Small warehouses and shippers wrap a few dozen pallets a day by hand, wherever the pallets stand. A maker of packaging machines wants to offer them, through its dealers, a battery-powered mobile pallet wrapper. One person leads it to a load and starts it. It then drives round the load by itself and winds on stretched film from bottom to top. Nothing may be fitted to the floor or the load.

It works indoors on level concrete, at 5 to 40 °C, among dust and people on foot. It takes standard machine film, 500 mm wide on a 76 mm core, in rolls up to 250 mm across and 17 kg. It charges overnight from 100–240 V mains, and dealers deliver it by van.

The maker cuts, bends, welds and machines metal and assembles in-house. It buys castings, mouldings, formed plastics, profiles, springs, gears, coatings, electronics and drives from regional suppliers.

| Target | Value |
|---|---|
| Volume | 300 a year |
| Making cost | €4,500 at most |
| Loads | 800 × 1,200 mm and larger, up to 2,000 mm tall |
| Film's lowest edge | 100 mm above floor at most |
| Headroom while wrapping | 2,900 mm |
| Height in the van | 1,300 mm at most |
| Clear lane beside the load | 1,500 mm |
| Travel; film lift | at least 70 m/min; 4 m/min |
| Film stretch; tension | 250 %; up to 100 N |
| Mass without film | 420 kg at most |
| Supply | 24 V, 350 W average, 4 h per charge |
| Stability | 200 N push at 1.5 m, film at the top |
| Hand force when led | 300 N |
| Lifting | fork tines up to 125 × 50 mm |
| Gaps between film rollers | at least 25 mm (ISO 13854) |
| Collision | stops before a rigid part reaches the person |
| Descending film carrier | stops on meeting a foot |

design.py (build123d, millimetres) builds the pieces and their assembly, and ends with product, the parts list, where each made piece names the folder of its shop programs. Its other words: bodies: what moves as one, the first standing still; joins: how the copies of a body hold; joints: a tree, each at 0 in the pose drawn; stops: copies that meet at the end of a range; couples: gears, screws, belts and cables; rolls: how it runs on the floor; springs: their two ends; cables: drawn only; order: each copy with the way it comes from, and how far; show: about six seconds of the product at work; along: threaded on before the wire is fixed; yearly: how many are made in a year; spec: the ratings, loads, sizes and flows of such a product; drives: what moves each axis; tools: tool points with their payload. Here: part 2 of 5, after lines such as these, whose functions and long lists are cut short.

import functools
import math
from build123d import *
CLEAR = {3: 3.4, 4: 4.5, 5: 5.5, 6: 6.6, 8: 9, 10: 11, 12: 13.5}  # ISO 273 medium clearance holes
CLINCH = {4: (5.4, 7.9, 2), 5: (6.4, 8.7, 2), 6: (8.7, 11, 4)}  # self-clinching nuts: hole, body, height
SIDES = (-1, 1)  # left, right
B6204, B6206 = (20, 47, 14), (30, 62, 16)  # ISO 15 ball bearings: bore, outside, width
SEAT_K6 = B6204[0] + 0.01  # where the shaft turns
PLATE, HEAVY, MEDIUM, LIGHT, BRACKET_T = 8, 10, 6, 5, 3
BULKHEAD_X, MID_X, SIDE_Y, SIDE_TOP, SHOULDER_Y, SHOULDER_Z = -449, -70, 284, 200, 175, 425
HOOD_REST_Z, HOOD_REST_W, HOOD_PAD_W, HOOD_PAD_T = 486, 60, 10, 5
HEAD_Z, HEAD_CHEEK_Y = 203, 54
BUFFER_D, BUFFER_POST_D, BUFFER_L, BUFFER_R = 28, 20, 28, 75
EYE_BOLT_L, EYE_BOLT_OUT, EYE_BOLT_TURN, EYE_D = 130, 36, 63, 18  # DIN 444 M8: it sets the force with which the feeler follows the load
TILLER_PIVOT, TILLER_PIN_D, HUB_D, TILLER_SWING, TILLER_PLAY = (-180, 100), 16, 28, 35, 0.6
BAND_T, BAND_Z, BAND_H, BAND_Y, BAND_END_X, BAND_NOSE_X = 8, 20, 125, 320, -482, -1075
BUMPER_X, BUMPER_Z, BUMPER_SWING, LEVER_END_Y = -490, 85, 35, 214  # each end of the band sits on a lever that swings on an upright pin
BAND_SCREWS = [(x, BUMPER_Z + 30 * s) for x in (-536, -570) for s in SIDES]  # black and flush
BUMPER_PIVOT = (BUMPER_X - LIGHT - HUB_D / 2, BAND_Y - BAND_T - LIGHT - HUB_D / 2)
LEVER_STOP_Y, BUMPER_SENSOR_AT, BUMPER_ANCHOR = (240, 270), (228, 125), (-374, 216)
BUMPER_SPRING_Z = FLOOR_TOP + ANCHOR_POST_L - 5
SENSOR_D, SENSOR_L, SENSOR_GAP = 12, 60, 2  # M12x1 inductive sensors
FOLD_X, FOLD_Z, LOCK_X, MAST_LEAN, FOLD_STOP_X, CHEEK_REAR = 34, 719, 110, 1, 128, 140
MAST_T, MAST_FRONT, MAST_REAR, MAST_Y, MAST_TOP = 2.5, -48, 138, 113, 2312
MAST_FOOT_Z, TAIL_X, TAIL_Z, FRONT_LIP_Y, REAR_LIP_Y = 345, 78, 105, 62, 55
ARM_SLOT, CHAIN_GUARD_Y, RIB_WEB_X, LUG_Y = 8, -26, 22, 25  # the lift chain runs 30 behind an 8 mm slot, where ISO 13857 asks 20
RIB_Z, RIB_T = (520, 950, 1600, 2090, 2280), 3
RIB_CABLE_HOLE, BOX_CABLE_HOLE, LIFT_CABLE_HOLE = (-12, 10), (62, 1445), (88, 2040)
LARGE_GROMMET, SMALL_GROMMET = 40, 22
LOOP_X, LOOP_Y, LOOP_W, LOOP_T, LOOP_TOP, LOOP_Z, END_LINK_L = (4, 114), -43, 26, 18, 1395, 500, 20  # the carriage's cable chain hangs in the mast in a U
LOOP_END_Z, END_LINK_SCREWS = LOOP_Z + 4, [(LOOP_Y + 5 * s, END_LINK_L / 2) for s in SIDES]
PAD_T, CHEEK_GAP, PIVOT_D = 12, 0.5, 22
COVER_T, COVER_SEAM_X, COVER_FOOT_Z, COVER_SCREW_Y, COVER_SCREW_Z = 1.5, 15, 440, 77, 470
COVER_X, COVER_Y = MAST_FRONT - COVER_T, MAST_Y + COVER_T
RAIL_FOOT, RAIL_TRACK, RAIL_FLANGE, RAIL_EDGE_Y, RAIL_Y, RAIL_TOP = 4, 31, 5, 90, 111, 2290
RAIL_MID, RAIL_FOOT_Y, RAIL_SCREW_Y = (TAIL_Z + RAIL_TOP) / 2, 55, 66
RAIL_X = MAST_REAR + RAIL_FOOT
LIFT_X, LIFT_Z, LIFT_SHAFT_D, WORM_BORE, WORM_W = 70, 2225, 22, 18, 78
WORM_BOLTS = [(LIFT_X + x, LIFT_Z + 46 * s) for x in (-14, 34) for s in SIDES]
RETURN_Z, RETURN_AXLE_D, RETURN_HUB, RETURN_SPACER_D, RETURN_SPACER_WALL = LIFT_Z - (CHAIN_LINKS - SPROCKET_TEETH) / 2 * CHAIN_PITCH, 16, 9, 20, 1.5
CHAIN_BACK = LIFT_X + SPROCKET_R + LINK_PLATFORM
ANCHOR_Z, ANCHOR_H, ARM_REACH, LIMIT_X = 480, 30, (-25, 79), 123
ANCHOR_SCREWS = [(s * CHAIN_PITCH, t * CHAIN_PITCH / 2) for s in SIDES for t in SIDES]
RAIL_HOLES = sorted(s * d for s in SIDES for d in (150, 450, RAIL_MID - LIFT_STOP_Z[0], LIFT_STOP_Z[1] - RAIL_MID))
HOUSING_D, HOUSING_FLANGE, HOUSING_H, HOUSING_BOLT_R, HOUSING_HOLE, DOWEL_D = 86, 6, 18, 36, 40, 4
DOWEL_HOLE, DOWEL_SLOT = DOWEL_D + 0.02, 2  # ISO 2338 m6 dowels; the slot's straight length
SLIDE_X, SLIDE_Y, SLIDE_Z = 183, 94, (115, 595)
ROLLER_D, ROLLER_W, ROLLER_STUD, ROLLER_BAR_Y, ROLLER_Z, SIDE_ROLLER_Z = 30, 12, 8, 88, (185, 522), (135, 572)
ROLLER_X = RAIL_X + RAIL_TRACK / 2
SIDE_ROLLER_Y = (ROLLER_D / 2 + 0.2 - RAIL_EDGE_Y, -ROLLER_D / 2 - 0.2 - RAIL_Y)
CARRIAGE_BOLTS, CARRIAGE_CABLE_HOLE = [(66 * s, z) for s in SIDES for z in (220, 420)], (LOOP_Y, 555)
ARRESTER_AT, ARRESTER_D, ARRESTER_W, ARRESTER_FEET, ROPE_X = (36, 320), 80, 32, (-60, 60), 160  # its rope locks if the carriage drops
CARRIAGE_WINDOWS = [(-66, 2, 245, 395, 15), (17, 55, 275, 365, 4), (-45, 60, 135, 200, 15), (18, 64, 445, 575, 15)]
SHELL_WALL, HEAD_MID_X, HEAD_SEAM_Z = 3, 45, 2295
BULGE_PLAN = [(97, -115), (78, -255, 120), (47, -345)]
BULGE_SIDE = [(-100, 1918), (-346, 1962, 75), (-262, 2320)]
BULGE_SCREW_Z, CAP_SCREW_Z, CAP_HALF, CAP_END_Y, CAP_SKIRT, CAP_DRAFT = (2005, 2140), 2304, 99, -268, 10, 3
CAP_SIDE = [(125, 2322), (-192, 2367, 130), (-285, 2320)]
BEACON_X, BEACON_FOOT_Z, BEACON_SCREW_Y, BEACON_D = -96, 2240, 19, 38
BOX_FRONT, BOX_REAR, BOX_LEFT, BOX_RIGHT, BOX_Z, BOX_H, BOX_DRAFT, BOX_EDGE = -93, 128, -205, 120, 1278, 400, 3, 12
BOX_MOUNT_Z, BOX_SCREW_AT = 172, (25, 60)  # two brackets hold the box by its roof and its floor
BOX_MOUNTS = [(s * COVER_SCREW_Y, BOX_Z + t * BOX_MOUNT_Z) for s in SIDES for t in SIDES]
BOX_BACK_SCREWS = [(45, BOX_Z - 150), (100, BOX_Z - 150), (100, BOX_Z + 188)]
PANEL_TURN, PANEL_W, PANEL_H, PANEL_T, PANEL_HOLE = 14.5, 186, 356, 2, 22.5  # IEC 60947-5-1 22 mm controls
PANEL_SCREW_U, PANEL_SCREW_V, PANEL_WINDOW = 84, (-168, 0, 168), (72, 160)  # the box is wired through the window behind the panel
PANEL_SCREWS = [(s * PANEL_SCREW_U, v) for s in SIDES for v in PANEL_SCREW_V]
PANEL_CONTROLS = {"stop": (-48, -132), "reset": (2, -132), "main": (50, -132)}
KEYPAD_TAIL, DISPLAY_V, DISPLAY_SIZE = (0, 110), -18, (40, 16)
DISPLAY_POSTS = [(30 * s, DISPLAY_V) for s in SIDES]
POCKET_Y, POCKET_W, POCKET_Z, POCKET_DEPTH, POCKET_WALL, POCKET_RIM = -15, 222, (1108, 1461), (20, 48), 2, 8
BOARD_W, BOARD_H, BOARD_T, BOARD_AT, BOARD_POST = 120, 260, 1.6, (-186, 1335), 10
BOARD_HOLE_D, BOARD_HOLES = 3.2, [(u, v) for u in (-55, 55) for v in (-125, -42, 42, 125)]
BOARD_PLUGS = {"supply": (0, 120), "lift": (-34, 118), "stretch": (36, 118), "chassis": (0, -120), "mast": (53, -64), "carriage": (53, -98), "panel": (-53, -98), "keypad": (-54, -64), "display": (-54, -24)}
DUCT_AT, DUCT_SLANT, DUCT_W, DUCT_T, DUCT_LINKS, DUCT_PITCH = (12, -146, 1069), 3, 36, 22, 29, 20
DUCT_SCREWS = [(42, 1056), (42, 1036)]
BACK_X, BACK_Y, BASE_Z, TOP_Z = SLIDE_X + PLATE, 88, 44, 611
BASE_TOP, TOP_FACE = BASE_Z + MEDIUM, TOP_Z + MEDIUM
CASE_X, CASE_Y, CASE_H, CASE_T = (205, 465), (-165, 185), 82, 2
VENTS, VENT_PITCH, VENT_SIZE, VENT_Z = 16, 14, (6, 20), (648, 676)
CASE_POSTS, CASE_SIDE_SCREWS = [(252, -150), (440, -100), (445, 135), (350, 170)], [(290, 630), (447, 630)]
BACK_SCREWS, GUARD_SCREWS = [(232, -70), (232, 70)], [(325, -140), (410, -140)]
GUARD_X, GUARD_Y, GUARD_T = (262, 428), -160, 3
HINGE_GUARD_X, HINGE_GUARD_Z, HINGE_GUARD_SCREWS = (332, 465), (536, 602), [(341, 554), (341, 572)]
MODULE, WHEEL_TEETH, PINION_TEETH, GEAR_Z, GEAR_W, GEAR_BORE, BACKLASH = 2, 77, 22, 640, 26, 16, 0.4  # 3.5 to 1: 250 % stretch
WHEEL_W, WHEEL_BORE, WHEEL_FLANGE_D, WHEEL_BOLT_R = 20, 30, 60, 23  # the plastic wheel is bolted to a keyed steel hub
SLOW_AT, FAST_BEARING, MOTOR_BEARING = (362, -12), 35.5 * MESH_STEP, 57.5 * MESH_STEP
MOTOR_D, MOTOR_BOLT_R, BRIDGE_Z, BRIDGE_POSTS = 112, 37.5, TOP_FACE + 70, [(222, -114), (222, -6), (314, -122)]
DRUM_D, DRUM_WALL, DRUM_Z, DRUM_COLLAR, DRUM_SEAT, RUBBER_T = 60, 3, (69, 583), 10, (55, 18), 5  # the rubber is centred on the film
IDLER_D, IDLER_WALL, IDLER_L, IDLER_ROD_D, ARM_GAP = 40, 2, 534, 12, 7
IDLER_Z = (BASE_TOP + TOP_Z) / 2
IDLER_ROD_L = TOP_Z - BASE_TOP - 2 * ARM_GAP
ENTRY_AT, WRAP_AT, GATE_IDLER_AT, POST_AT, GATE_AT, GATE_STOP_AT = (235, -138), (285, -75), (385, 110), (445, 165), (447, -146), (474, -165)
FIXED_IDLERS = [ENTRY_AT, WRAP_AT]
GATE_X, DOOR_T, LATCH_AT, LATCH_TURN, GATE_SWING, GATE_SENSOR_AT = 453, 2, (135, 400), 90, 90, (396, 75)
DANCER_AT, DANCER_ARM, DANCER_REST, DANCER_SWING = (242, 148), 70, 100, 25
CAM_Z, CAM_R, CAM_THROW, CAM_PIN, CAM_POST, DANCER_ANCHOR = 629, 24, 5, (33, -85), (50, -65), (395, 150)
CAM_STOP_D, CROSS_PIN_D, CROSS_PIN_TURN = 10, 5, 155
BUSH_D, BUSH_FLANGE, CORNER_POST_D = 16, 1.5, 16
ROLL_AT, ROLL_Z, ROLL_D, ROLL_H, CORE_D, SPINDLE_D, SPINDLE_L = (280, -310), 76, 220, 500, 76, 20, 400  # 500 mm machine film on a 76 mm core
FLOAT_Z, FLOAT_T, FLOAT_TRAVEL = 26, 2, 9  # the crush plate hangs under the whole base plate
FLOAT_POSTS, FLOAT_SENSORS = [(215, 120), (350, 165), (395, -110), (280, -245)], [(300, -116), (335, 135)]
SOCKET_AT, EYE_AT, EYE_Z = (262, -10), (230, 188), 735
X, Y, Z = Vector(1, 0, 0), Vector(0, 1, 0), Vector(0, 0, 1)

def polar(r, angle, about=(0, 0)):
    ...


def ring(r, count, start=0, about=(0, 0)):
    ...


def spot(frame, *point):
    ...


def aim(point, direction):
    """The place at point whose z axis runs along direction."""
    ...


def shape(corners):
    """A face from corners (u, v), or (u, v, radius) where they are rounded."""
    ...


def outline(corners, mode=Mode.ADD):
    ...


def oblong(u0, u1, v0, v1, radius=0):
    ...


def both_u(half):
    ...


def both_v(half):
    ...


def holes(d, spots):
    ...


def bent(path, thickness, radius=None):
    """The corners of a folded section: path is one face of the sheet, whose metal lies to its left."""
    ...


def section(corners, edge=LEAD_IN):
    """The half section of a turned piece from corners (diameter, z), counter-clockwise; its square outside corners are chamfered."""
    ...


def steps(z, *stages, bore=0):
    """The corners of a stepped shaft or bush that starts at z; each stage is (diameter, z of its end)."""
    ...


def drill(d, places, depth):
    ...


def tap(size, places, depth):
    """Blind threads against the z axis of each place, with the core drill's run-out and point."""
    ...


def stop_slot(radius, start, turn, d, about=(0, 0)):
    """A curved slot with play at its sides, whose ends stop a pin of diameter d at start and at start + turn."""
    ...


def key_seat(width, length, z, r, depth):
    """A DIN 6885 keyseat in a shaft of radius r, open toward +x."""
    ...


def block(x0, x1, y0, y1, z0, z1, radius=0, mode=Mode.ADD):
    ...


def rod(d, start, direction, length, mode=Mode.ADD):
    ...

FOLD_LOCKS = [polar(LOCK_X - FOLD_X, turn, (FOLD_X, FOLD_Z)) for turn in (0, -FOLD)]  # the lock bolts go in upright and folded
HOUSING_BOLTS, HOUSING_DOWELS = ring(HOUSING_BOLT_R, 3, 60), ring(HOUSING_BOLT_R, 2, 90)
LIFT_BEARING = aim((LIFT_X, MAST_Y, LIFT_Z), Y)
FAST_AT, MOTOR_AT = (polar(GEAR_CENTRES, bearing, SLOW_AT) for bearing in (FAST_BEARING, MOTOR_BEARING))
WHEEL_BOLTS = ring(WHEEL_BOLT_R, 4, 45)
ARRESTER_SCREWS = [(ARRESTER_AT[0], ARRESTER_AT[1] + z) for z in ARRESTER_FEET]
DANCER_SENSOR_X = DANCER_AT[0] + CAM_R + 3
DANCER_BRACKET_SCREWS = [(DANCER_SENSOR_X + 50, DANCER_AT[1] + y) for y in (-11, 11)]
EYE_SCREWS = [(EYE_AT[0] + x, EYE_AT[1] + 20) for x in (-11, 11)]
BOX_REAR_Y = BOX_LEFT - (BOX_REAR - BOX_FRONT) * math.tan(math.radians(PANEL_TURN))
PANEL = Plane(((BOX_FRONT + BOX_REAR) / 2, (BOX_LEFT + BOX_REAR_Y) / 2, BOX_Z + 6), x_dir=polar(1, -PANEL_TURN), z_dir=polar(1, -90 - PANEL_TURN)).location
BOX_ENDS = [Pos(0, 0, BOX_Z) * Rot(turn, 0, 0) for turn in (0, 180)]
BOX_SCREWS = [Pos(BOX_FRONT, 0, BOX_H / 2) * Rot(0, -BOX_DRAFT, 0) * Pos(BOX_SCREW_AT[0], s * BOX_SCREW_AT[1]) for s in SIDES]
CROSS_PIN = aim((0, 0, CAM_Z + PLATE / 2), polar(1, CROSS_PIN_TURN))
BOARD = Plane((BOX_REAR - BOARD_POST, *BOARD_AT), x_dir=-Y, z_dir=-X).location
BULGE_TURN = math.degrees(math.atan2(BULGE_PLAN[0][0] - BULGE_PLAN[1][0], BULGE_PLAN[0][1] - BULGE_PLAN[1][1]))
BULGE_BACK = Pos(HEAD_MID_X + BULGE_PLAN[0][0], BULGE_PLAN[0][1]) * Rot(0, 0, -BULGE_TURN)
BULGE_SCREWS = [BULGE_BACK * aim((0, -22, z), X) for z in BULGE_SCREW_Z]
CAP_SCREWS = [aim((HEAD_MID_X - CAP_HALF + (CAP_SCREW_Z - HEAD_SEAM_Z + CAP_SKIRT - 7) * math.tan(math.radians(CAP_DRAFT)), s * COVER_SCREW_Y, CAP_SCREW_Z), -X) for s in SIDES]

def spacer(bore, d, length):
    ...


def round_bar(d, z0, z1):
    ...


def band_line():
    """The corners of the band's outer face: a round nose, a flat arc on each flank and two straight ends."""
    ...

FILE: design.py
def make_bumper_band():
    with BuildPart() as band:
        with BuildSketch(Plane.XY.offset(BAND_Z)):
            outline(bent(band_line(), BAND_T))
        extrude(amount=BAND_H)
        with Locations(*(aim((x, s * BAND_Y, z), Y * s) for x, z in BAND_SCREWS for s in SIDES)):
            CounterSinkHole(CLEAR[6] / 2, 13.44 / 2, BAND_T + 1, 90)
    return band.part


def make_bumper_bracket():  # a push anywhere spreads the band, which swings at least one lever off its stop and away from its sensor
    half, ear = 45, HEAD_CHEEK_Y + PLATE / 2
    with BuildPart() as bracket:
        with BuildSketch():
            outline(bent([(BUMPER_X, LEVER_END_Y), (BUMPER_X, BAND_Y - BAND_T), (-582, BAND_Y - BAND_T)], LIGHT))
        extrude(amount=half, both=True)
        with BuildSketch(Plane.YZ.offset(BUMPER_X)):  # its ears stop on the lugs
            outline(oblong(LEVER_END_Y, LEVER_STOP_Y[1] - 4, -ear, ear, 4))
        extrude(amount=-LIGHT)
        drill(CLEAR[6], [aim((x, BAND_Y - BAND_T, z - BUMPER_Z), Y) for x, z in BAND_SCREWS], 6)
        drill(CLEAR[6], [aim((BUMPER_X, LEVER_END_Y + 8, s * (BUMPER_Z - BUMPER_SPRING_Z)), X) for s in SIDES], 6)  # for the spring's hook, one for each hand
    return bracket.part


def make_bumper_lug():
    (x, y), (inner, outer) = BUMPER_PIVOT, LEVER_STOP_Y
    with BuildPart() as lug:
        with BuildSketch():
            outline([(BULKHEAD_X, inner), (BULKHEAD_X, y - 8), (x + 36, y - 8, 6), (x + 7, y + 16, 14), (x - 16, y + 16, 14), (x - 16, y - 16, 14), (BUMPER_X, outer + 3, 3), (BUMPER_X, inner, 3)])
            holes(TILLER_PIN_D, [BUMPER_PIVOT])
        extrude(amount=PLATE / 2, both=True)
    return lug.part


# Mast

SPROCKET_HOLE = 70


def mast_channel(s):
    """One side of the column, on the side s."""
    web = lambda spots: [aim((x, s * MAST_Y, z), Y) for x, z in spots]
    with BuildPart() as channel:
        with BuildSketch(Plane.XY.offset(TAIL_Z)):
            outline([(x, s * y, r) for x, y, r in bent([(MAST_REAR, REAR_LIP_Y if s < 0 else ARM_SLOT / 2), (MAST_REAR, MAST_Y), (MAST_FRONT, MAST_Y), (MAST_FRONT, FRONT_LIP_Y)], MAST_T)])
        extrude(amount=MAST_TOP - TAIL_Z)
        with BuildSketch(Plane.XZ):
            outline([(-60, 0), (TAIL_X, 0), (TAIL_X, MAST_FOOT_Z, 6), (-60, MAST_FOOT_Z)])
        extrude(amount=MAST_Y, both=True, mode=Mode.SUBTRACT)
        with BuildSketch(Plane.XZ):  # the return axle slides here to tension the chain
            with Locations((LIFT_X, RETURN_Z)):
                SlotCenterToCenter(24, CLEAR[8], rotation=90)
        extrude(amount=MAST_Y, both=True, mode=Mode.SUBTRACT)
        drill(CLEAR[12], web([(FOLD_X, FOLD_Z), *FOLD_LOCKS]), 4)
        drill(CLINCH[6][0], [aim((MAST_REAR, s * RAIL_SCREW_Y, RAIL_MID + z), X) for z in RAIL_HOLES], 4)
        drill(CLINCH[6][0], [aim((MAST_FRONT, y, z), X) for y, z in BOX_MOUNTS if y * s > 0], 4)
        drill(CLINCH[5][0], [aim((MAST_FRONT, s * COVER_SCREW_Y, z), X) for z in (COVER_SCREW_Z, CAP_SCREW_Z)], 4)
        if s < 0:
            drill(SPROCKET_HOLE, web([(LIFT_X, LIFT_Z)]), 4)
            drill(CLINCH[6][0], web(WORM_BOLTS), 4)
            drill(LARGE_GROMMET, web([BOX_CABLE_HOLE]), 4)
            drill(SMALL_GROMMET, web([LIFT_CABLE_HOLE]), 4)
            drill(CLINCH[5][0], web(BOX_BACK_SCREWS + DUCT_SCREWS), 4)
        else:
            drill(HOUSING_HOLE, web([(LIFT_X, LIFT_Z)]), 4)
            drill(CLINCH[6][0], [LIFT_BEARING * Pos(*p) for p in HOUSING_BOLTS], 4)
    return channel.part


def make_left_channel():
    return mast_channel(-1)


def make_right_channel():
    return mast_channel(1)


def make_mast_rib():
    front, rear, side = MAST_FRONT + MAST_T, MAST_REAR - MAST_T, MAST_Y - MAST_T
    lane_x, lane_y = LOOP_X[0] - LOOP_T / 2 - 5, LOOP_Y - LOOP_W / 2 - 6
    with BuildPart() as rib:
        with BuildSketch():
            outline([(front, -side, 5), (rear, -side, 5), (rear, lane_y), (lane_x, lane_y, 5), (lane_x, CHAIN_GUARD_Y, 5), (RIB_WEB_X, CHAIN_GUARD_Y), (RIB_WEB_X, 48, 10), (rear, 48), (rear, side, 5), (front, side, 5)])
            holes(LARGE_GROMMET, [RIB_CABLE_HOLE])
        extrude(amount=RIB_T)
    return rib.part


def make_chain_guard():  # parts the lift chain from the cable chain
    half = RETURN_SPACER_D / 2 + 2
    with BuildPart() as guard:
        with BuildSketch(Plane.XY.offset(TAIL_Z)):
            outline(bent([(RIB_WEB_X - 20, CHAIN_GUARD_Y - COVER_T), (MAST_REAR, CHAIN_GUARD_Y - COVER_T), (MAST_REAR, -ARM_SLOT / 2)], COVER_T))
        extrude(amount=RAIL_TOP - TAIL_Z)
        with BuildSketch(Plane.XZ):
            outline([(0, 0), (LIFT_X + half, 0), (LIFT_X + half, RETURN_Z + 24, 10), (LIFT_X - half, RETURN_Z + 24, 10), (LIFT_X - half, MAST_FOOT_Z), (0, MAST_FOOT_Z)])
            with Locations((LIFT_X, LIFT_Z)):
                Circle(SPROCKET_HOLE / 2)
        extrude(amount=MAST_Y, both=True, mode=Mode.SUBTRACT)
    return guard.part


def make_hinge_pad():  # it swings inside the fold stop, but for its tongue
    reach, tongue = FOLD_STOP_X - FOLD_X - 3, CHEEK_REAR - FOLD_X
    with BuildPart() as pad:
        with BuildSketch(Plane.XZ):
            with Locations((FOLD_X, FOLD_Z)):
                outline([(-16, 16, 4), (-16, -tongue, 4), (0, -tongue), (0, -reach), (22, 3 - reach, 4), (reach, -14, 4), (reach, 16, 4)])
            holes(12, [(FOLD_X, FOLD_Z), *FOLD_LOCKS])
        extrude(amount=PAD_T / 2, both=True)
    return pad.part


PIVOT_BUSH_L = PLATE + 2 * CHEEK_GAP + 3


def make_pivot_bush():
    with BuildPart() as bush:
        revolve(section(steps(0, (PIVOT_D - 0.1, PIVOT_BUSH_L - 3), (28, PIVOT_BUSH_L), bore=12.5), 0.3), Axis.Z)
    return bush.part


def make_sensor_lug():
    with BuildPart() as lug:
        with BuildSketch(Plane.XZ):
            outline(both_v([(MAST_REAR - MAST_T - LIMIT_X, 16), (-16, 16, 6)]))
            holes(SENSOR_D, [(0, 0)])
        extrude(amount=LIGHT / 2, both=True)
    return lug.part


def make_cable_bracket():  # the cable chain hangs from it
    with BuildPart() as bracket:
        with BuildSketch(Plane.YZ):
            outline([(MAST_T - MAST_Y, -10), (LOOP_Y + LOOP_W / 2, -10, 3), (LOOP_Y + LOOP_W / 2, END_LINK_L, 3), (MAST_T - MAST_Y, END_LINK_L)])
            holes(4, END_LINK_SCREWS)
        extrude(amount=-LIGHT)
    return bracket.part


def make_cover_bracket():
    root, tip = (spot(BULGE_BACK, -SHELL_WALL, y, 0) for y in ((-MAST_Y - BULGE_PLAN[0][1] - 0.24) / math.cos(math.radians(BULGE_TURN)), -34))
    with BuildPart() as bracket:
        with BuildSketch(Plane.XY.offset(BULGE_SCREW_Z[0] - 15)):
            outline(bent([(tip.X, tip.Y), (root.X, -MAST_Y), (root.X - 30, -MAST_Y)], BRACKET_T))
        extrude(amount=BULGE_SCREW_Z[1] - BULGE_SCREW_Z[0] + 30)
        drill(CLINCH[5][0], BULGE_SCREWS, 8)
    return bracket.part


def make_front_cover():
    front = lambda spots: [aim((COVER_X, y, z), X) for y, z in spots]
    with BuildPart() as cover:
        with BuildSketch(Plane.XY.offset(COVER_FOOT_Z)):
            outline(bent([(COVER_SEAM_X, COVER_Y), (COVER_X, COVER_Y), (COVER_X, -COVER_Y), (COVER_SEAM_X, -COVER_Y)], COVER_T, 4))
        extrude(amount=MAST_TOP - COVER_FOOT_Z)
        drill(CLEAR[5], front([(s * COVER_SCREW_Y, z) for s in SIDES for z in (COVER_SCREW_Z, CAP_SCREW_Z)]), 3)
        drill(CLEAR[6], front(BOX_MOUNTS), 3)
        drill(CLINCH[4][0], front([(s * BEACON_SCREW_Y, BEACON_FOOT_Z) for s in SIDES]), 3)
        drill(12, front([(0, BEACON_FOOT_Z)]), 3)
    return cover.part


RAIL_SECTION = [(MAST_REAR, RAIL_FOOT_Y), (RAIL_X, RAIL_FOOT_Y), (RAIL_X, RAIL_Y - RAIL_FLANGE), (RAIL_X + RAIL_TRACK, RAIL_Y - RAIL_FLANGE), (RAIL_X + RAIL_TRACK, RAIL_EDGE_Y),
                (RAIL_X + RAIL_TRACK + RAIL_FLANGE, RAIL_EDGE_Y), (RAIL_X + RAIL_TRACK + RAIL_FLANGE, RAIL_Y), (MAST_REAR, RAIL_Y)]


def make_rail():
    with BuildPart() as rail:
        with BuildSketch():
            outline([(*corner, 0.5) for corner in RAIL_SECTION])
        extrude(amount=RAIL_TOP - RAIL_MID, both=True)
        drill(CLEAR[6], [aim((MAST_REAR, RAIL_SCREW_Y, z), X) for z in RAIL_HOLES], 6)
    return rail.part


def make_stop_strap():
    with BuildPart() as strap:
        with BuildSketch(Plane.YZ):
            RectangleRounded(2 * RAIL_SCREW_Y + 22, 38, 4)
            holes(CLEAR[6], [(s * RAIL_SCREW_Y, 0) for s in SIDES])
            holes(8, [(ARRESTER_AT[0], 0)])
            holes(BUFFER_POST_D + 0.3, [(0, 0)])
        extrude(amount=PLATE)
    return strap.part


def make_bearing_housing():
    with BuildPart() as housing:
        revolve(section([(B6204[1], 0), (HOUSING_D, 0), (HOUSING_D, HOUSING_FLANGE), (55, HOUSING_FLANGE), (55, HOUSING_H), (HOUSING_HOLE, HOUSING_H), (HOUSING_HOLE, B6204[2]), (B6204[1], B6204[2])]), Axis.Z)
        drill(CLEAR[6], [Pos(*p) for p in HOUSING_BOLTS], 7)
        drill(DOWEL_HOLE, [Pos(*HOUSING_DOWELS[0])], 7)
        with BuildSketch():  # one dowel locates it; the other clocks it in a slot, so that their distance may vary
            with Locations(HOUSING_DOWELS[1]):
                SlotCenterToCenter(DOWEL_SLOT, DOWEL_HOLE, rotation=90)
        extrude(amount=HOUSING_FLANGE, mode=Mode.SUBTRACT)
    return housing.part


LIFT_KEYS = (-8, -MAST_Y - 30)  # along the shaft: sprocket, worm wheel


def make_lift_shaft():
    with BuildPart() as shaft:
        revolve(section(steps(0.5 - MAST_Y - WORM_W, (WORM_BORE - 0.02, -MAST_Y), (LIFT_SHAFT_D, MAST_Y), (SEAT_K6, MAST_Y + B6204[2]))), Axis.Z)
        tap(6, [aim(Z * (0.5 - MAST_Y - WORM_W), -Z)], 13)
        for z, d in zip(LIFT_KEYS, (LIFT_SHAFT_D, WORM_BORE)):
            key_seat(6, 28, z, d / 2, 3.5)
    return shaft.part


def make_return_axle():
    return tie_bar(RETURN_AXLE_D, 2 * (MAST_Y - MAST_T), 8)


def make_return_spacer():
    return tube(RETURN_SPACER_D, RETURN_SPACER_WALL, MAST_Y - MAST_T - RETURN_HUB - 0.2)


# Formed covers on the mast

def drawn_in(path, wall):
    """An open run of corners moved by wall to its left, with the radii to suit."""
    return [(u, v, r) for u, v, r in bent([(*p[:2], p[2] - wall) if len(p) > 2 else p for p in path], wall)[: len(path) - 1 : -1]] if wall else path


def bulge_body(wall):
    plan = drawn_in([(*polar(20, 90 - BULGE_TURN, BULGE_PLAN[0]),), *BULGE_PLAN[1:]][::-1], wall)
    side = drawn_in(BULGE_SIDE[::-1], wall)
    with BuildPart() as body:
        with BuildSketch(Plane.XY.offset(1900)):
            with Locations((HEAD_MID_X, 0)):
                outline(both_u(plan))
        extrude(amount=415)
        with BuildSketch(Plane.YZ):
            outline([*side, (BULGE_SIDE[0][0], BULGE_SIDE[-1][1])])
        extrude(amount=200, both=True, mode=Mode.INTERSECT)
        fillet([e for e in body.edges() if abs(e.center().X - HEAD_MID_X) > 30 and e.center().Y < -105 and e.center().Z < 2314 and e.bounding_box().size.Y > 0.5], 11 - wall)
    return body.part


def make_motor_cover():
    with BuildPart() as cover:
        add(bulge_body(0))
        add(bulge_body(SHELL_WALL), mode=Mode.SUBTRACT)
        block(-100, 200, -400, BULGE_PLAN[0][1] - 0.3, 1900, HEAD_SEAM_Z - 0.5, mode=Mode.INTERSECT)
        drill(CLEAR[5], BULGE_SCREWS, 5)
    return cover.part


def cap_body(wall):
    plan = drawn_in([(0, CAP_END_Y), (BULGE_PLAN[1][0], CAP_END_Y, 24), (CAP_HALF, -COVER_Y - 12, 150), (CAP_HALF, COVER_Y + 6, 12), (0, COVER_Y + 6)], wall)
    top = drawn_in(CAP_SIDE, wall)
    with BuildPart() as body:
        with BuildSketch(Plane.XY.offset(HEAD_SEAM_Z - CAP_SKIRT)):
            with Locations((HEAD_MID_X, 0)):
                outline(both_u(plan[1:-1]))
        extrude(amount=105, taper=CAP_DRAFT)
        with BuildSketch(Plane.YZ):
            outline([*top, (top[-1][0], 2200), (top[0][0], 2200)])
        extrude(amount=200, both=True, mode=Mode.INTERSECT)
        fillet([e for e in body.edges() if e.bounding_box().min.Z > HEAD_SEAM_Z and not (abs(e.center().X - HEAD_MID_X) < 1 and -250 < e.center().Y < 100)], 10 - wall)
    return body.part


def make_mast_cap():
    with BuildPart() as cap:
        add(cap_body(0))
        add(cap_body(SHELL_WALL), mode=Mode.SUBTRACT)
        split(bisect_by=Plane.XY.offset(HEAD_SEAM_Z))
        drill(CLEAR[5], CAP_SCREWS, 5)
    return cap.part


def box_body(wall):
    def edge_at(start, angle):
        """A wall that leaves the front at start and spreads by angle toward the rear."""
        side, slope = math.copysign(1, start), math.radians(angle)
        return [(x, start + side * ((x - BOX_FRONT) * math.tan(slope) - wall / math.cos(slope))) for x in (BOX_FRONT + wall, BOX_REAR + 12)[:: -int(side)]]

    with BuildPart() as body:
        with BuildSketch(Plane.XY.offset(BOX_Z)):
            outline(edge_at(BOX_LEFT, PANEL_TURN) + edge_at(BOX_RIGHT, BOX_DRAFT))
        extrude(amount=BOX_H, both=True)
        with BuildSketch(Plane.XZ):
            with Locations((0, BOX_Z)):
                outline(edge_at(-BOX_H / 2, BOX_DRAFT) + edge_at(BOX_H / 2, BOX_DRAFT))
        extrude(amount=BOX_H, both=True, mode=Mode.INTERSECT)
        fillet([e for e in body.edges() if e.center().X < BOX_REAR], BOX_EDGE - wall)
    return body.part


BOX_NOTCH = (COVER_X - 1, -COVER_Y - 1, 7)
BOX_INLET = oblong(DUCT_AT[0] - 21, DUCT_AT[0] + 21, DUCT_AT[1] - 13, DUCT_AT[1] + 13, 10)  # it passes the cables with their plugs
BOX_WINDOW = oblong(*(spot(PANEL, s * PANEL_WINDOW[0], 0, 0).X for s in SIDES), *(spot(PANEL, 0, s * PANEL_WINDOW[1], 0).Z for s in SIDES), 10)


def make_control_box():
    with BuildPart() as box:
        add(box_body(0))
        add(box_body(SHELL_WALL), mode=Mode.SUBTRACT)
        split(bisect_by=Plane.YZ.offset(BOX_REAR), keep=Keep.BOTTOM)
        with BuildSketch(Plane.XY.offset(BOX_Z)):
            outline([BOX_NOTCH, (200, BOX_NOTCH[1]), (200, 200), (BOX_NOTCH[0], 200)])
        extrude(amount=BOX_H, both=True, mode=Mode.SUBTRACT)
        drill(CLEAR[5], [end * place for end in BOX_ENDS for place in BOX_SCREWS], 5)
        drill(CLEAR[4], [PANEL * Pos(*p) for p in PANEL_SCREWS], 5)
        with BuildSketch(Plane.XZ.offset(-BOX_LEFT - 20)):
            outline(BOX_WINDOW)
        extrude(amount=100, mode=Mode.SUBTRACT)
        with BuildSketch(Plane.XY.offset(BOX_Z - BOX_H / 2)):
            outline(BOX_INLET)
        extrude(amount=20, both=True, mode=Mode.SUBTRACT)
    return box.part


def make_box_bracket():
    slope = math.radians(BOX_DRAFT)
    roof = lambda x: (x, BOX_H / 2 + (x - BOX_FRONT) * math.tan(slope) - SHELL_WALL / math.cos(slope))
    with BuildPart() as bracket:
        with BuildSketch(Plane.XZ):
            outline(bent([(COVER_X, BOX_MOUNT_Z - 12), roof(COVER_X), roof(BOX_FRONT + BOX_EDGE + 2)], BRACKET_T))
        extrude(amount=COVER_SCREW_Y + 13, both=True)
        drill(CLEAR[6], [aim((COVER_X, s * COVER_SCREW_Y, BOX_MOUNT_Z), X) for s in SIDES], 4)
        drill(CLINCH[5][0], BOX_SCREWS, 8)
    return bracket.part


def make_box_back():
    with BuildPart() as back:
        with BuildSketch(Plane.XY.offset(BOX_Z)):
            outline(bent([(BOX_REAR, BOX_REAR_Y + 7), (BOX_REAR, -MAST_Y), (COVER_SEAM_X + 5, -MAST_Y)], COVER_T))
        extrude(amount=BOX_H / 2 + 4, both=True)
        drill(CLEAR[5], [aim((x, -MAST_Y, z), Y) for x, z in BOX_BACK_SCREWS], 3)
        drill(LARGE_GROMMET, [aim((BOX_CABLE_HOLE[0], -MAST_Y, BOX_CABLE_HOLE[1]), Y)], 3)
        drill(4.2, [BOARD * Pos(*p, -BOARD_POST) for p in BOARD_HOLES], 3)
    return back.part


def display_window():
    with Locations((0, DISPLAY_V)):
        RectangleRounded(*DISPLAY_SIZE, 1, mode=Mode.SUBTRACT)


def make_panel():
    with BuildPart() as panel:
        with BuildSketch():
            RectangleRounded(PANEL_W, PANEL_H, 5)
            holes(PANEL_HOLE, [*PANEL_CONTROLS.values(), KEYPAD_TAIL])
            holes(CLEAR[4], PANEL_SCREWS)
            holes(4.2, DISPLAY_POSTS)
            display_window()
        extrude(amount=PANEL_T)
    return panel.part


def make_panel_strip():  # bonded inside the box for the panel's screws
    with BuildPart() as strip:
        with BuildSketch():
            RectangleRounded(14, PANEL_H - 6, 3)
            holes(4, [(0, v) for v in PANEL_SCREW_V])
        extrude(amount=-LIGHT)
    return strip.part


def pocket_body(wall):
    """The pocket's wedge on its flange; it stands out along -x."""
    (foot, top), (shallow, deep) = POCKET_Z, POCKET_DEPTH
    with BuildPart() as body:
        with BuildSketch(Plane.YZ):
            outline(oblong(-POCKET_W / 2 + wall, POCKET_W / 2 - wall, foot + wall, top + 30, 12 - wall))
        extrude(amount=-deep - 10, taper=4)
        split(bisect_by=Plane((wall - shallow, 0, foot), z_dir=(top - foot, 0, deep - shallow)))
        fillet(body.faces().sort_by(Axis.X)[0].edges(), 6 - wall)
        block(wall - POCKET_WALL, 10, -POCKET_W / 2 - 12, POCKET_W / 2 + 12, foot - 12, top + 35)
    return body.part


def make_pocket():
    with BuildPart() as pocket:
        add(pocket_body(0))
        add(pocket_body(POCKET_WALL), mode=Mode.SUBTRACT)
        block(-100, 0, -POCKET_W / 2 - POCKET_RIM, POCKET_W / 2 + POCKET_RIM, POCKET_Z[0] - POCKET_RIM, POCKET_Z[1], mode=Mode.INTERSECT)
    return pocket.part


def make_controller_board():
    with BuildPart() as board:
        with BuildSketch():
            Rectangle(BOARD_W, BOARD_H)
            holes(BOARD_HOLE_D, BOARD_HOLES)
            holes(1.8, [(BOARD_PLUGS["stretch"][0] - 3.5, BOARD_PLUGS["stretch"][1] + 5.6)])  # the plug's keying peg
        extrude(amount=BOARD_T)
    return board.part


# Slide

def carriage_windows(mode):
    for window in CARRIAGE_WINDOWS:
        outline(oblong(*window), mode)


def make_slide_plate():
    (foot, top), ear = SLIDE_Z, SIDE_ROLLER_Y[1] - 14
    with BuildPart() as slide:
        with BuildSketch(Plane.YZ):
            outline([(SLIDE_Y, foot, 8), (SLIDE_Y, top, 8), (ear, top, 14), (ear, top - 42, 14), (-SLIDE_Y, top - 60, 10), (-SLIDE_Y, foot + 60, 10), (ear, foot + 42, 14), (ear, foot, 14)])
            holes(ROLLER_STUD, [(y, z) for y in SIDE_ROLLER_Y for z in SIDE_ROLLER_Z])
            holes(8, CARRIAGE_BOLTS + ARRESTER_SCREWS)
            holes(LARGE_GROMMET, [CARRIAGE_CABLE_HOLE])
            carriage_windows(Mode.SUBTRACT)
        extrude(amount=PLATE)
    return slide.part


def make_roller_bar():
    with BuildPart() as bar:
        with BuildSketch(Plane.XZ):
            outline([(SLIDE_X, ROLLER_Z[0] - 20), (SLIDE_X, ROLLER_Z[1] + 20), (RAIL_X + 2, ROLLER_Z[1] + 20, 6), (RAIL_X + 2, ROLLER_Z[0] - 20, 6)])
            holes(ROLLER_STUD, [(ROLLER_X, z) for z in ROLLER_Z])
        extrude(amount=PLATE / 2, both=True)
    return bar.part


def make_chain_arm():
    (low, high), neck, half = ARM_REACH, RAIL_X + 11, ANCHOR_H / 2
    with BuildPart() as arm:
        with BuildSketch(Plane.XZ):
            outline([(SLIDE_X, low), (SLIDE_X, high), (neck, high, 2), (neck, half, 3), (CHAIN_BACK + LIGHT, half), (CHAIN_BACK + LIGHT, -half), (neck, -half, 3), (neck, low, 2)])
        extrude(amount=LIGHT / 2, both=True)
    return arm.part


def make_cable_arm():  # carries the cable chain's moving end inside the mast
    x, top = LOOP_X[1] + LOOP_T / 2, END_LINK_L + 2 * BRACKET_T
    with BuildPart() as arm:
        with BuildSketch(Plane.XZ.offset(-LOOP_Y)):
            outline(bent([(SLIDE_X, top), (x, top), (x, 0)], BRACKET_T))
        extrude(amount=10, both=True)
        drill(4, [aim((x, *p), X) for p in END_LINK_SCREWS], 4)
    return arm.part


def make_chain_anchor():
    with BuildPart() as plate:
        with BuildSketch(Plane.YZ):
            RectangleRounded(44, ANCHOR_H, 3)
            holes(4, ANCHOR_SCREWS)
        extrude(amount=LIGHT)
    return plate.part

# Carriage

DRUM_DOWELS = [(x + u, y + v) for x, y in (SLOW_AT, FAST_AT) for u, v in HOUSING_DOWELS]  # they fix the gears' centres


def frame_holes():
    """The holes that the base plate and the top plate share."""
    holes(CLEAR[8], BACK_SCREWS + [POST_AT])
    holes(CLEAR[6], GUARD_SCREWS + FIXED_IDLERS)
    holes(BUSH_D, [GATE_AT, DANCER_AT])
    holes(HOUSING_HOLE, [SLOW_AT, FAST_AT])
    holes(6, [(x + u, y + v) for x, y in (SLOW_AT, FAST_AT) for u, v in HOUSING_BOLTS])
    holes(DOWEL_D, DRUM_DOWELS)


def make_base_plate():
    x, y = ROLL_AT
    with BuildPart() as base:
        with BuildSketch():
            outline([(BACK_X, 160, 8), (BACK_X, -160, 20), (x - 38, y - 45, 36), (x + 40, y - 45, 36), (385, -176, 30), (486, -176, 10), (486, -140, 10), (460, -120, 10), (460, 183, 8), (215, 183, 8)])
            frame_holes()
            holes(CLEAR[10], [ROLL_AT] + FLOAT_POSTS)
            holes(6, [GATE_STOP_AT])
            holes(SENSOR_D, FLOAT_SENSORS)
        extrude(amount=MEDIUM)
    return base.part


def make_top_plate():
    with BuildPart() as top:
        with BuildSketch():
            outline([(BACK_X, 222, 6), (BACK_X, CASE_Y[0], 6), (CASE_X[1], CASE_Y[0], 4), (CASE_X[1], CASE_Y[1], 4), (256, CASE_Y[1], 3), (256, 222, 6)])
            frame_holes()
            holes(6, CASE_POSTS + BRIDGE_POSTS)
            holes(CAM_STOP_D + 0.3, [polar(*CAM_PIN, DANCER_AT)])
            holes(5, DANCER_BRACKET_SCREWS + EYE_SCREWS)
            holes(CLEAR[8], [DANCER_ANCHOR])
            holes(SENSOR_D, [GATE_SENSOR_AT])
            holes(20, [SOCKET_AT])
        extrude(amount=MEDIUM)
    return top.part


def make_cover_tab():
    with BuildPart() as tab:
        with BuildSketch(Plane.XZ):
            outline(both_u([(10, TOP_FACE), (10, CASE_SIDE_SCREWS[0][1] + 9, 4)]))
            holes(5, [(0, CASE_SIDE_SCREWS[0][1])])
        extrude(amount=LIGHT / 2, both=True)
    return tab.part


def make_back_plate():
    with BuildPart() as back:
        with BuildSketch(Plane.XZ):
            outline(bent([(246, TOP_Z), (BACK_X, TOP_Z), (BACK_X, BASE_TOP), (246, BASE_TOP)], LIGHT))
        extrude(amount=BACK_Y, both=True)
        drill(CLEAR[8], [Pos(*p, z) for p in BACK_SCREWS for z in (BASE_TOP, TOP_Z)], 6)
        drill(CLEAR[8], [aim((BACK_X, y, z), X) for y, z in CARRIAGE_BOLTS + ARRESTER_SCREWS], 6)
        drill(LARGE_GROMMET, [aim((BACK_X, *CARRIAGE_CABLE_HOLE), X)], 6)
        with BuildSketch(Plane.YZ.offset(BACK_X)):
            carriage_windows(Mode.ADD)
        extrude(amount=LIGHT, mode=Mode.SUBTRACT)
    return back.part


def make_side_guard():
    with BuildPart() as guard:
        with BuildSketch(Plane.YZ.offset(GUARD_X[0])):
            outline(bent([(-130, TOP_Z), (GUARD_Y, TOP_Z), (GUARD_Y, BASE_TOP), (-130, BASE_TOP)], GUARD_T))
        extrude(amount=GUARD_X[1] - GUARD_X[0])
        drill(CLINCH[6][0], [Pos(*p, z) for p in GUARD_SCREWS for z in (BASE_TOP, TOP_Z)], 4)
        with BuildSketch(Plane.XZ.offset(-GUARD_Y)):  # sight slots
            with Locations((294, 552)):
                with GridLocations(VENT_PITCH, 1, 4, 1):
                    Rectangle(*VENT_SIZE)
        extrude(amount=4, both=True, mode=Mode.SUBTRACT)
        drill(CLINCH[4][0], [aim((x, GUARD_Y, z), Y) for x, z in HINGE_GUARD_SCREWS], 4)
    return guard.part


def make_hinge_guard():  # the rounded plate beside the gate's upper hinge
    (x0, x1), (z0, z1) = HINGE_GUARD_X, HINGE_GUARD_Z
    with BuildPart() as guard:
        with BuildSketch(Plane.XZ):
            outline([(x0, z0, 4), (x1, z0, 30), (x1, z1, 30), (x0, z1, 4)])
            holes(CLEAR[4], HINGE_GUARD_SCREWS)
        extrude(amount=CASE_T)
    return guard.part


def tie_bar(d, length, size):
    with BuildPart() as bar:
        Cylinder(d / 2, length)
        tap(size, [aim(Z * s * length / 2, Z * s) for s in SIDES], 3 * size)
    return bar.part


def make_corner_post():
    return tie_bar(CORNER_POST_D, TOP_Z - BASE_TOP, 8)


def make_motor_bridge():
    with BuildPart() as bridge:
        with BuildSketch():
            outline([(210, 8, 6), (210, -128, 6), (329, -136, 10), (341, -60, 40), (319, 8, 30)])
            holes(50.2, [MOTOR_AT])
            holes(CLEAR[6], ring(MOTOR_BOLT_R, 4, 45, MOTOR_AT))
        extrude(amount=LIGHT)
        with Locations(*((*p, LIGHT) for p in BRIDGE_POSTS)):  # the screws' cones centre it on its pillars
            CounterSinkHole(CLEAR[6] / 2, 13.44 / 2, LIGHT + 1, 90)
    return bridge.part


CASE_TOP, CASE_CABLE_HOLE = TOP_FACE + CASE_H, (250, 45)


def make_gear_cover():
    (x0, x1), (y0, y1), corner = CASE_X, CASE_Y, 2 * CASE_T + 0.5
    with BuildPart() as cover:
        with BuildSketch(Plane.YZ.offset(x0 + corner)):
            outline(bent([(y1, TOP_FACE), (y1, CASE_TOP), (y0, CASE_TOP), (y0, TOP_FACE)], CASE_T))
        extrude(amount=x1 - x0 - 2 * corner)
        with BuildSketch(Plane.XZ.offset(-y1 + corner)):
            outline(bent([(x1, TOP_FACE), (x1, CASE_TOP), (x0, CASE_TOP), (x0, TOP_FACE)], CASE_T))
        extrude(amount=y1 - y0 - 2 * corner)
        with BuildSketch(Plane.XZ):
            with Locations(*(((x0 + x1) / 2 + 4, z) for z in VENT_Z)):
                with GridLocations(VENT_PITCH, 1, VENTS, 1):
                    Rectangle(*VENT_SIZE)
        extrude(amount=200, both=True, mode=Mode.SUBTRACT)
        with BuildSketch(Plane.YZ.offset(x0)):
            with Locations(*((-78, z) for z in VENT_Z)):
                with GridLocations(VENT_PITCH, 1, 6, 1):
                    Rectangle(*VENT_SIZE)
        extrude(amount=CASE_T, mode=Mode.SUBTRACT)
        with BuildSketch(Plane.XY.offset(CASE_TOP)):  # the motor stands through the top
            with Locations(MOTOR_AT):
                Circle(MOTOR_D / 2 + 2)
        extrude(amount=-3, mode=Mode.SUBTRACT)
        drill(CLEAR[6], [Pos(*p, CASE_TOP) for p in CASE_POSTS], 3)
        drill(SMALL_GROMMET, [Pos(*CASE_CABLE_HOLE, CASE_TOP)], 3)
        drill(CLEAR[5], [aim((x, y0, z), Y) for x, z in CASE_SIDE_SCREWS], 3)
    return cover.part


def tube(d, wall, length):
    with BuildPart() as pipe:
        with BuildSketch():
            Circle(d / 2)
            holes(d - 2 * wall, [(0, 0)])
        extrude(amount=length / 2, both=True)
    return pipe.part


DRUM_L, DRUM_ENDS = DRUM_Z[1] - DRUM_Z[0], (DRUM_Z[0] + DRUM_COLLAR, DRUM_Z[1] - DRUM_COLLAR)
DRUM_PLUG, DRUM_PLUG_L = DRUM_SEAT[0] + 0.08, DRUM_SEAT[1] - 1


def make_roller_tube():  # its ends are bored and faced in the chuck, so that the pressed-in journals run true
    (seat, deep), bore, end = DRUM_SEAT, DRUM_D - 2 * DRUM_WALL, DRUM_L / 2 - DRUM_COLLAR
    with BuildPart() as pipe:
        revolve(section([(seat, -end), (DRUM_D, -end), (DRUM_D, end), (seat, end), (seat, end - deep), (bore, end - deep - 1), (bore, deep + 1 - end), (seat, deep - end)]), Axis.Z)
    return pipe.part


def make_roller_sleeve():
    return tube(DRUM_D + 2 * RUBBER_T, RUBBER_T - 0.05, DRUM_L)


def make_upper_journal():
    end = GEAR_Z + GEAR_W - 0.5
    with BuildPart() as journal:
        revolve(section(steps(DRUM_ENDS[1] - DRUM_PLUG_L, (DRUM_PLUG, DRUM_ENDS[1]), (DRUM_D, DRUM_Z[1]), (26, TOP_FACE - 0.5), (SEAT_K6, GEAR_Z), (GEAR_BORE - 0.02, end))), Axis.Z)
        tap(6, [Pos(Z * end)], 13)
        key_seat(5, 18, GEAR_Z + GEAR_W / 2, GEAR_BORE / 2, 3)
    return journal.part


def make_lower_journal():
    with BuildPart() as journal:
        revolve(section(steps(BASE_TOP + 0.5, (SEAT_K6, BASE_TOP + B6204[2]), (26, DRUM_Z[0]), (DRUM_D, DRUM_ENDS[0]), (DRUM_PLUG, DRUM_ENDS[0] + DRUM_PLUG_L))), Axis.Z)
    return journal.part


def gear_outline(teeth):
    """Involute teeth at 20 degrees; a tooth stands on +x."""
    pitch, angle = MODULE * teeth / 2, math.radians(20)
    base, tip, root = pitch * math.cos(angle), pitch + MODULE, pitch - 1.25 * MODULE
    involute = lambda r: math.tan(a := math.acos(min(base / r, 1))) - a
    half = lambda r: math.degrees((math.pi * MODULE - BACKLASH) / 4 / pitch + involute(pitch) - involute(r))
    radii = [root + (tip - root) * k / 6 for k in range(7)]
    edges = []
    for turn in (360 * k / teeth for k in range(teeth)):
        rising, falling = ([polar(r, turn + s * half(r)) for r in radii] for s in SIDES)
        edges += [Edge.make_spline(rising), Edge.make_three_point_arc(rising[-1], polar(tip, turn), falling[-1]), Edge.make_spline(falling[::-1]),
                  Edge.make_three_point_arc(falling[0], polar(root, turn + 180 / teeth), polar(root, turn + 360 / teeth - half(root)))]
    return Face(Wire(edges))


GEAR_KEYWAY = (5, GEAR_BORE / 2 + 2.3)  # DIN 6885: width, top


def keyed_bore():
    with BuildSketch(mode=Mode.PRIVATE) as bore:
        Circle(GEAR_BORE / 2)
        outline(oblong(0, GEAR_KEYWAY[1], -GEAR_KEYWAY[0] / 2, GEAR_KEYWAY[0] / 2))
    return bore.sketch


def make_gear_wheel():
    with BuildPart() as wheel:
        with BuildSketch():
            add(gear_outline(WHEEL_TEETH))
            holes(WHEEL_BORE, [(0, 0)])
            holes(6.2, WHEEL_BOLTS)
        extrude(amount=WHEEL_W)
    return wheel.part


def make_gear_hub():
    with BuildPart() as hub:
        revolve(section(steps(0, (WHEEL_BORE - 0.05, WHEEL_W), (WHEEL_FLANGE_D, GEAR_W), bore=GEAR_BORE)), Axis.Z)
        extrude(keyed_bore(), amount=GEAR_W, mode=Mode.SUBTRACT)
        drill(6, [Pos(*p, GEAR_W) for p in WHEEL_BOLTS], GEAR_W)
    return hub.part


def make_pinion():
    with BuildPart() as pinion:
        extrude(gear_outline(PINION_TEETH), amount=GEAR_W)
        extrude(keyed_bore(), amount=GEAR_W, mode=Mode.SUBTRACT)
    return pinion.part


def make_idler_tube():
    return tube(IDLER_D, IDLER_WALL, IDLER_L)


def make_idler_rod():
    return tie_bar(IDLER_ROD_D, IDLER_ROD_L, 6)


def make_idler_spacer():
    return spacer(CLEAR[6], 18, ARM_GAP)


def make_shaft_bush():  # its flange lies between the plate and the arm, which keeps it in
    with BuildPart() as bush:
        revolve(section(steps(-BUSH_FLANGE, (22, 0), (BUSH_D + 0.09, MEDIUM), bore=IDLER_ROD_D + 0.2), 0.3), Axis.Z)
    return bush.part


def make_dancer_shaft():
    with BuildPart() as shaft:
        revolve(section(steps(BASE_Z, (IDLER_ROD_D, CAM_Z + PLATE + 4)), 1), Axis.Z)
        drill(CROSS_PIN_D, [CROSS_PIN], IDLER_ROD_D)
    return shaft.part


def make_gate_shaft():
    with BuildPart() as shaft:
        revolve(section(steps(BASE_Z, (IDLER_ROD_D, TOP_Z + PLATE)), 1), Axis.Z)
    return shaft.part


def make_cam_stop():
    return round_bar(CAM_STOP_D, TOP_Z + 1, CAM_Z + PLATE)


def make_dancer_arm():
    with BuildPart() as arm:
        with BuildSketch():
            with Locations((DANCER_ARM / 2, 0)):
                SlotCenterToCenter(DANCER_ARM, 28)
            holes(IDLER_ROD_D + 0.2, [(0, 0)])
        extrude(amount=LIGHT)
        with Locations((DANCER_ARM, 0, LIGHT)):
            CounterSinkHole(CLEAR[6] / 2, 13.44 / 2, LIGHT + 1, 90)
    return arm.part


def make_dancer_cam():
    radius, angle = CAM_PIN
    with BuildPart() as cam:
        with BuildSketch():
            with Locations((0, CAM_THROW)):
                Circle(CAM_R)
            outline([(0, 0), (*polar(50, angle - 24), 8), (*polar(66, CAM_POST[1]), 10), (*polar(48, angle + DANCER_SWING + 24), 8)])
            holes(IDLER_ROD_D + 0.1, [(0, 0)])
            holes(8, [polar(*CAM_POST)])
            stop_slot(radius, angle, DANCER_SWING, CAM_STOP_D)
        extrude(amount=PLATE)
        drill(CROSS_PIN_D, [Pos(0, 0, -CAM_Z) * CROSS_PIN], CAM_R + CAM_THROW)
    return cam.part


def make_sensor_bracket():
    x = DANCER_SENSOR_X + 28
    with BuildPart() as bracket:
        with BuildSketch(Plane.XZ):
            outline(bent([(x, CAM_Z + 16), (x, TOP_FACE), (x + 32, TOP_FACE)], BRACKET_T))
        extrude(amount=18, both=True)
        drill(SENSOR_D, [aim((x, 0, CAM_Z + 6), X)], 4)
        drill(CLEAR[5], [Pos(u, v - DANCER_AT[1], TOP_FACE) for u, v in DANCER_BRACKET_SCREWS], 4)
    return bracket.part


def gate_arm(sunk_from):
    (hx, hy), (ix, iy) = GATE_AT, GATE_IDLER_AT
    with BuildPart() as arm:
        with BuildSketch():
            outline([(GATE_X + 8, hy - 13, 6), (GATE_X + 8, POST_AT[1] - 23, 4), (438, POST_AT[1] - 23, 8), (ix - 16, iy + 14, 14), (ix - 16, iy - 25, 14), (428, iy - 75, 20), (hx - 13, hy - 13, 12)])
            holes(IDLER_ROD_D + 0.2, [GATE_AT])
        extrude(amount=LIGHT)
        with Locations(aim((ix, iy, LIGHT * (sunk_from > 0)), Z * sunk_from)):
            CounterSinkHole(CLEAR[6] / 2, 13.44 / 2, LIGHT + 1, 90)
    return arm.part


def make_upper_gate_arm():
    return gate_arm(1)


def make_lower_gate_arm():
    return gate_arm(-1)


DOOR_SLOTS = [(-5 + 2 * VENT_PITCH * (column - 3.5), IDLER_Z + 130 * row) for column in range(8) for row in (-1, 0, 1)]  # sight slots


def make_gate_door():
    with BuildPart() as door:
        with BuildSketch(Plane.YZ):
            outline(oblong(GATE_AT[1] + 14, POST_AT[1] + 16, IDLER_Z - IDLER_ROD_L / 2, IDLER_Z + IDLER_ROD_L / 2))
            holes(PANEL_HOLE, [LATCH_AT])
            with Locations(*DOOR_SLOTS):
                SlotOverall(100, 7, rotation=90, mode=Mode.SUBTRACT)
        extrude(amount=DOOR_T)
    return door.part


def make_roll_spindle():
    with BuildPart() as spindle:
        revolve(section(steps(0, (SPINDLE_D, SPINDLE_L))), Axis.Z)
        tap(10, [aim((0, 0, 0), -Z), Pos(Z * SPINDLE_L)], 24)
    return spindle.part


PLUG_D, PLUG_SPIGOT, LOWER_PLUG_H, UPPER_PLUG_H = CORE_D - 0.6, IDLER_D - 2 * IDLER_WALL - 0.4, 70, 40
ROLL_TUBE_L = SPINDLE_L - 0.5 - LOWER_PLUG_H - UPPER_PLUG_H
PLUG_SCREW_Z, PLUG_PILOT, PLUG_CLEAR = 9, 2.7, 3.8  # a tapping screw in each end of the tube


def make_lower_core_plug():
    seat = ROLL_Z - BASE_TOP
    with BuildPart() as plug:
        revolve(section([(SPINDLE_D + 0.3, 0), (60, 0), (60, 12), (98, 12), (98, seat), (PLUG_D, seat), (PLUG_D, LOWER_PLUG_H - 15), (PLUG_D - 8, LOWER_PLUG_H), (PLUG_SPIGOT, LOWER_PLUG_H),
                         (PLUG_SPIGOT, LOWER_PLUG_H + 18), (SPINDLE_D + 0.3, LOWER_PLUG_H + 18)]), Axis.Z)
        rod(PLUG_PILOT, Z * (LOWER_PLUG_H + PLUG_SCREW_Z), X, IDLER_D, Mode.SUBTRACT)
    return plug.part


def make_upper_core_plug():
    with BuildPart() as plug:
        revolve(section([(SPINDLE_D + 0.3, -18), (PLUG_SPIGOT, -18), (PLUG_SPIGOT, 0), (PLUG_D, 0), (PLUG_D, 18), (PLUG_D - 16, UPPER_PLUG_H), (SPINDLE_D + 0.3, UPPER_PLUG_H)]), Axis.Z)
        rod(PLUG_PILOT, -Z * PLUG_SCREW_Z, X, IDLER_D, Mode.SUBTRACT)
    return plug.part


def make_roll_tube():
    with BuildPart() as pipe:
        add(tube(IDLER_D, IDLER_WALL, ROLL_TUBE_L))
        for s in SIDES:
            rod(PLUG_CLEAR, Z * s * (ROLL_TUBE_L / 2 - PLUG_SCREW_Z), X, IDLER_D, Mode.SUBTRACT)
    return pipe.part


def make_eye_bracket():
    with BuildPart() as bracket:
        with BuildSketch(Plane.YZ):
            outline(bent([(EYE_AT[1], EYE_Z + 22), (EYE_AT[1], TOP_FACE), (EYE_AT[1] + 31, TOP_FACE)], BRACKET_T))
        extrude(amount=20, both=True)
        drill(18, [aim((0, EYE_AT[1], EYE_Z), Y)], 4)
        drill(CLEAR[5], [Pos(u - EYE_AT[0], v, TOP_FACE) for u, v in EYE_SCREWS], 4)
    return bracket.part


def make_crush_plate():
    (x, y), front = ROLL_AT, BACK_X + 4
    with BuildPart() as plate:
        with BuildSketch():
            outline([(front, 185, 15), (front, -165, 25), (x - 58, y - 60, 40), (x + 60, y - 60, 40), (388, -180, 25), (488, -180, 10), (488, -135, 10), (462, -118, 10), (462, 185, 10)])
            holes(CLEAR[6], FLOAT_POSTS)
        extrude(amount=FLOAT_T)
    return plate.part


def make_crush_bush():  # it rises through the base plate with room to tilt
    with BuildPart() as bush:
        revolve(section(steps(FLOAT_Z + FLOAT_T, (16, BASE_Z - FLOAT_TRAVEL), (10, BASE_TOP), bore=6.4), 0.3), Axis.Z)
    return bush.part


# Standard parts

SOCKET_HEAD = {3: (5.5, 2.5), 4: (7, 3), 5: (8.5, 4), 6: (10, 5), 8: (13, 6), 10: (16, 8), 12: (18, 10)}  # ISO 4762: head, key
BUTTON_HEAD = {4: (7.6, 2.2, 2.5), 5: (9.5, 2.75, 3), 6: (10.5, 3.3, 4), 8: (14, 4.4, 5)}  # ISO 7380: head, height, key
HEXAGON = {8: (13, 5.3), 10: (16, 6.4), 12: (18, 7.5)}  # ISO 4017: flats, height


def hexagon(flats, z0, z1, mode=Mode.ADD):
    extrude(Plane.XY.offset(z0) * shape(ring(flats / math.sqrt(3), 6)), amount=z1 - z0, dir=Z, mode=mode)


def screw(standard):
    kind, size = standard.split()
    d, length = (float(v) for v in size.lstrip("M").split("x"))
    shank = [(0, -length), (d - 1.2, -length), (d, 0.6 - length)]
    with BuildPart() as bolt:
        if kind == "ISO4762":
            revolve(section([*shank, (d, 0), (SOCKET_HEAD[d][0], 0, 0), (SOCKET_HEAD[d][0], d), (0, d)], 0.3), Axis.Z)
            hexagon(SOCKET_HEAD[d][1], 0.45 * d, d, Mode.SUBTRACT)
        elif kind == "ISO7380":
            head, high, key = BUTTON_HEAD[d]
            revolve(section([*shank, (d, 0), (head, 0), (head, 0.2 * high), (0.72 * head, high, 0.7 * high), (0, high)], 0), Axis.Z)
            hexagon(key, 0.35 * high, high, Mode.SUBTRACT)
        elif kind == "TAPPING":
            revolve(section([*shank, (d, 0), (2 * d, 0), (2 * d, 0.7 * d, 0.4 * d), (0, 0.7 * d)], 0), Axis.Z)
        elif kind == "ISO10642":
            revolve(section([*shank, (d, -0.62 * d), (2.24 * d, 0), (0, 0)], 0), Axis.Z)
            hexagon(d - 2, -0.4 * d, 0, Mode.SUBTRACT)
        elif kind == "ISO4017":
            revolve(section([*shank, (d, 0), (0, 0)], 0), Axis.Z)
            hexagon(HEXAGON[d][0], 0, HEXAGON[d][1])
        else:
            revolve(section([*shank, (d, 0), (0, 0)], 0), Axis.Z)
            if kind == "ISO4026":
                hexagon(d / 2, -d / 2, 0, Mode.SUBTRACT)
    return bolt.part


def nut(d, flats, high, collar=0):
    with BuildPart() as part:
        hexagon(flats, 0, high)
        if collar:
            rod(flats - 1, Z * high, Z, collar)
        rod(d, (0, 0, 0), Z, high + collar, Mode.SUBTRACT)
    return part.part


def clinch_nut(size):
    hole, body, high = CLINCH[size]
    with BuildPart() as part:
        revolve(section(steps(-0.9, (hole, 0), (body, high), bore=size), 0), Axis.Z)
    return part.part


def washer(bore, d, thickness):
    with BuildPart() as part:
        revolve(section(steps(0, (d, thickness), bore=bore), 0), Axis.Z)
    return part.part


def e_clip(groove, d, thickness):
    """DIN 6799, open toward +x."""
    with BuildPart() as clip:
        with BuildSketch():
            Circle(d / 2)
            holes(groove, [(0, 0)])
            outline(oblong(0, d, -0.42 * groove, 0.42 * groove), Mode.SUBTRACT)
        extrude(amount=thickness)
    return clip.part


def dowel(d, length):
    with BuildPart() as pin:
        revolve(section(steps(0, (d, length))), Axis.Z)
    return pin.part


def spring_pin(d, length):
    return spacer(0.6 * d, d + 0.04, length)


def bearing_ring(size, outer):
    bore, d, width = size
    split_d = bore + 0.32 * (d - bore)
    return washer(split_d + 0.6, d, width) if outer else washer(bore, split_d, width)


def key(width, high, length):
    """DIN 6885 A, along z, standing on x = 0."""
    with BuildPart() as part:
        with BuildSketch(Plane.YZ):
            SlotOverall(length - 0.1, width, rotation=90)
        extrude(amount=high)
    return part.part


def pillar(length):
    with BuildPart() as part:
        hexagon(10, 0, length)
        rod(6, (0, 0, 0), -Z, 6)
        rod(6, Z * length, -Z, 14, Mode.SUBTRACT)
    return part.part


def star_knob(d, size, length):
    with BuildPart() as knob:
        revolve(section([(0, -length), (size, -length), (size, 0), (0.56 * d, 0), (0.56 * d, 9), (d, 11, 3), (d, 23, 4), (0, 23)], 0), Axis.Z)
        drill(0.3 * d, [Pos(*p, 16) for p in ring(0.58 * d, 6)], 10)
    return knob.part


def make_eye_bolt():
    with BuildPart() as bolt:
        rod(8, (0, 0, 0), -X, EYE_BOLT_L)
        rod(EYE_D, -Z * 4.5, Z, 9)
        drill(8, [Pos()], 5)
    return bolt.part


def make_kingpin_nut():
    with BuildPart() as part:
        revolve(section([(30, 0), (38, 0), (45, 2), (45, 9), (30, 9)], 0), Axis.Z)
        with PolarLocations(22.5, 4):
            Box(4, 5, 20, mode=Mode.SUBTRACT)
    return part.part


def grommet(hole, length):
    with BuildPart() as part:
        revolve(section(steps(-length, (hole + 0.3, 0), (hole + 5, 2), bore=hole - 4)), Axis.Z)
    return part.part


def make_hood_pad():
    with BuildPart() as pad:
        block(-HOOD_PAD_W, 0, 5 - HOOD_REST_W / 2, HOOD_REST_W / 2 - 5, 0, HOOD_PAD_T)
    return pad.part


def make_idler_cap():
    with BuildPart() as cap:
        revolve(section(steps(-20, (IDLER_D - 2 * IDLER_WALL + 0.04, 0), (IDLER_D, 3), bore=18.4)), Axis.Z)
    return cap.part


def make_idler_cone():
    with BuildPart() as cone:
        revolve(section(steps(-14, (18, 3.2), (22, (IDLER_ROD_L - IDLER_L) / 2 - 0.3), bore=IDLER_ROD_D + 0.2)), Axis.Z)
    return cone.part


LATCH_L, LATCH_CAM_T = DOOR_T + CORNER_POST_D, 3  # the cam lies behind the corner post
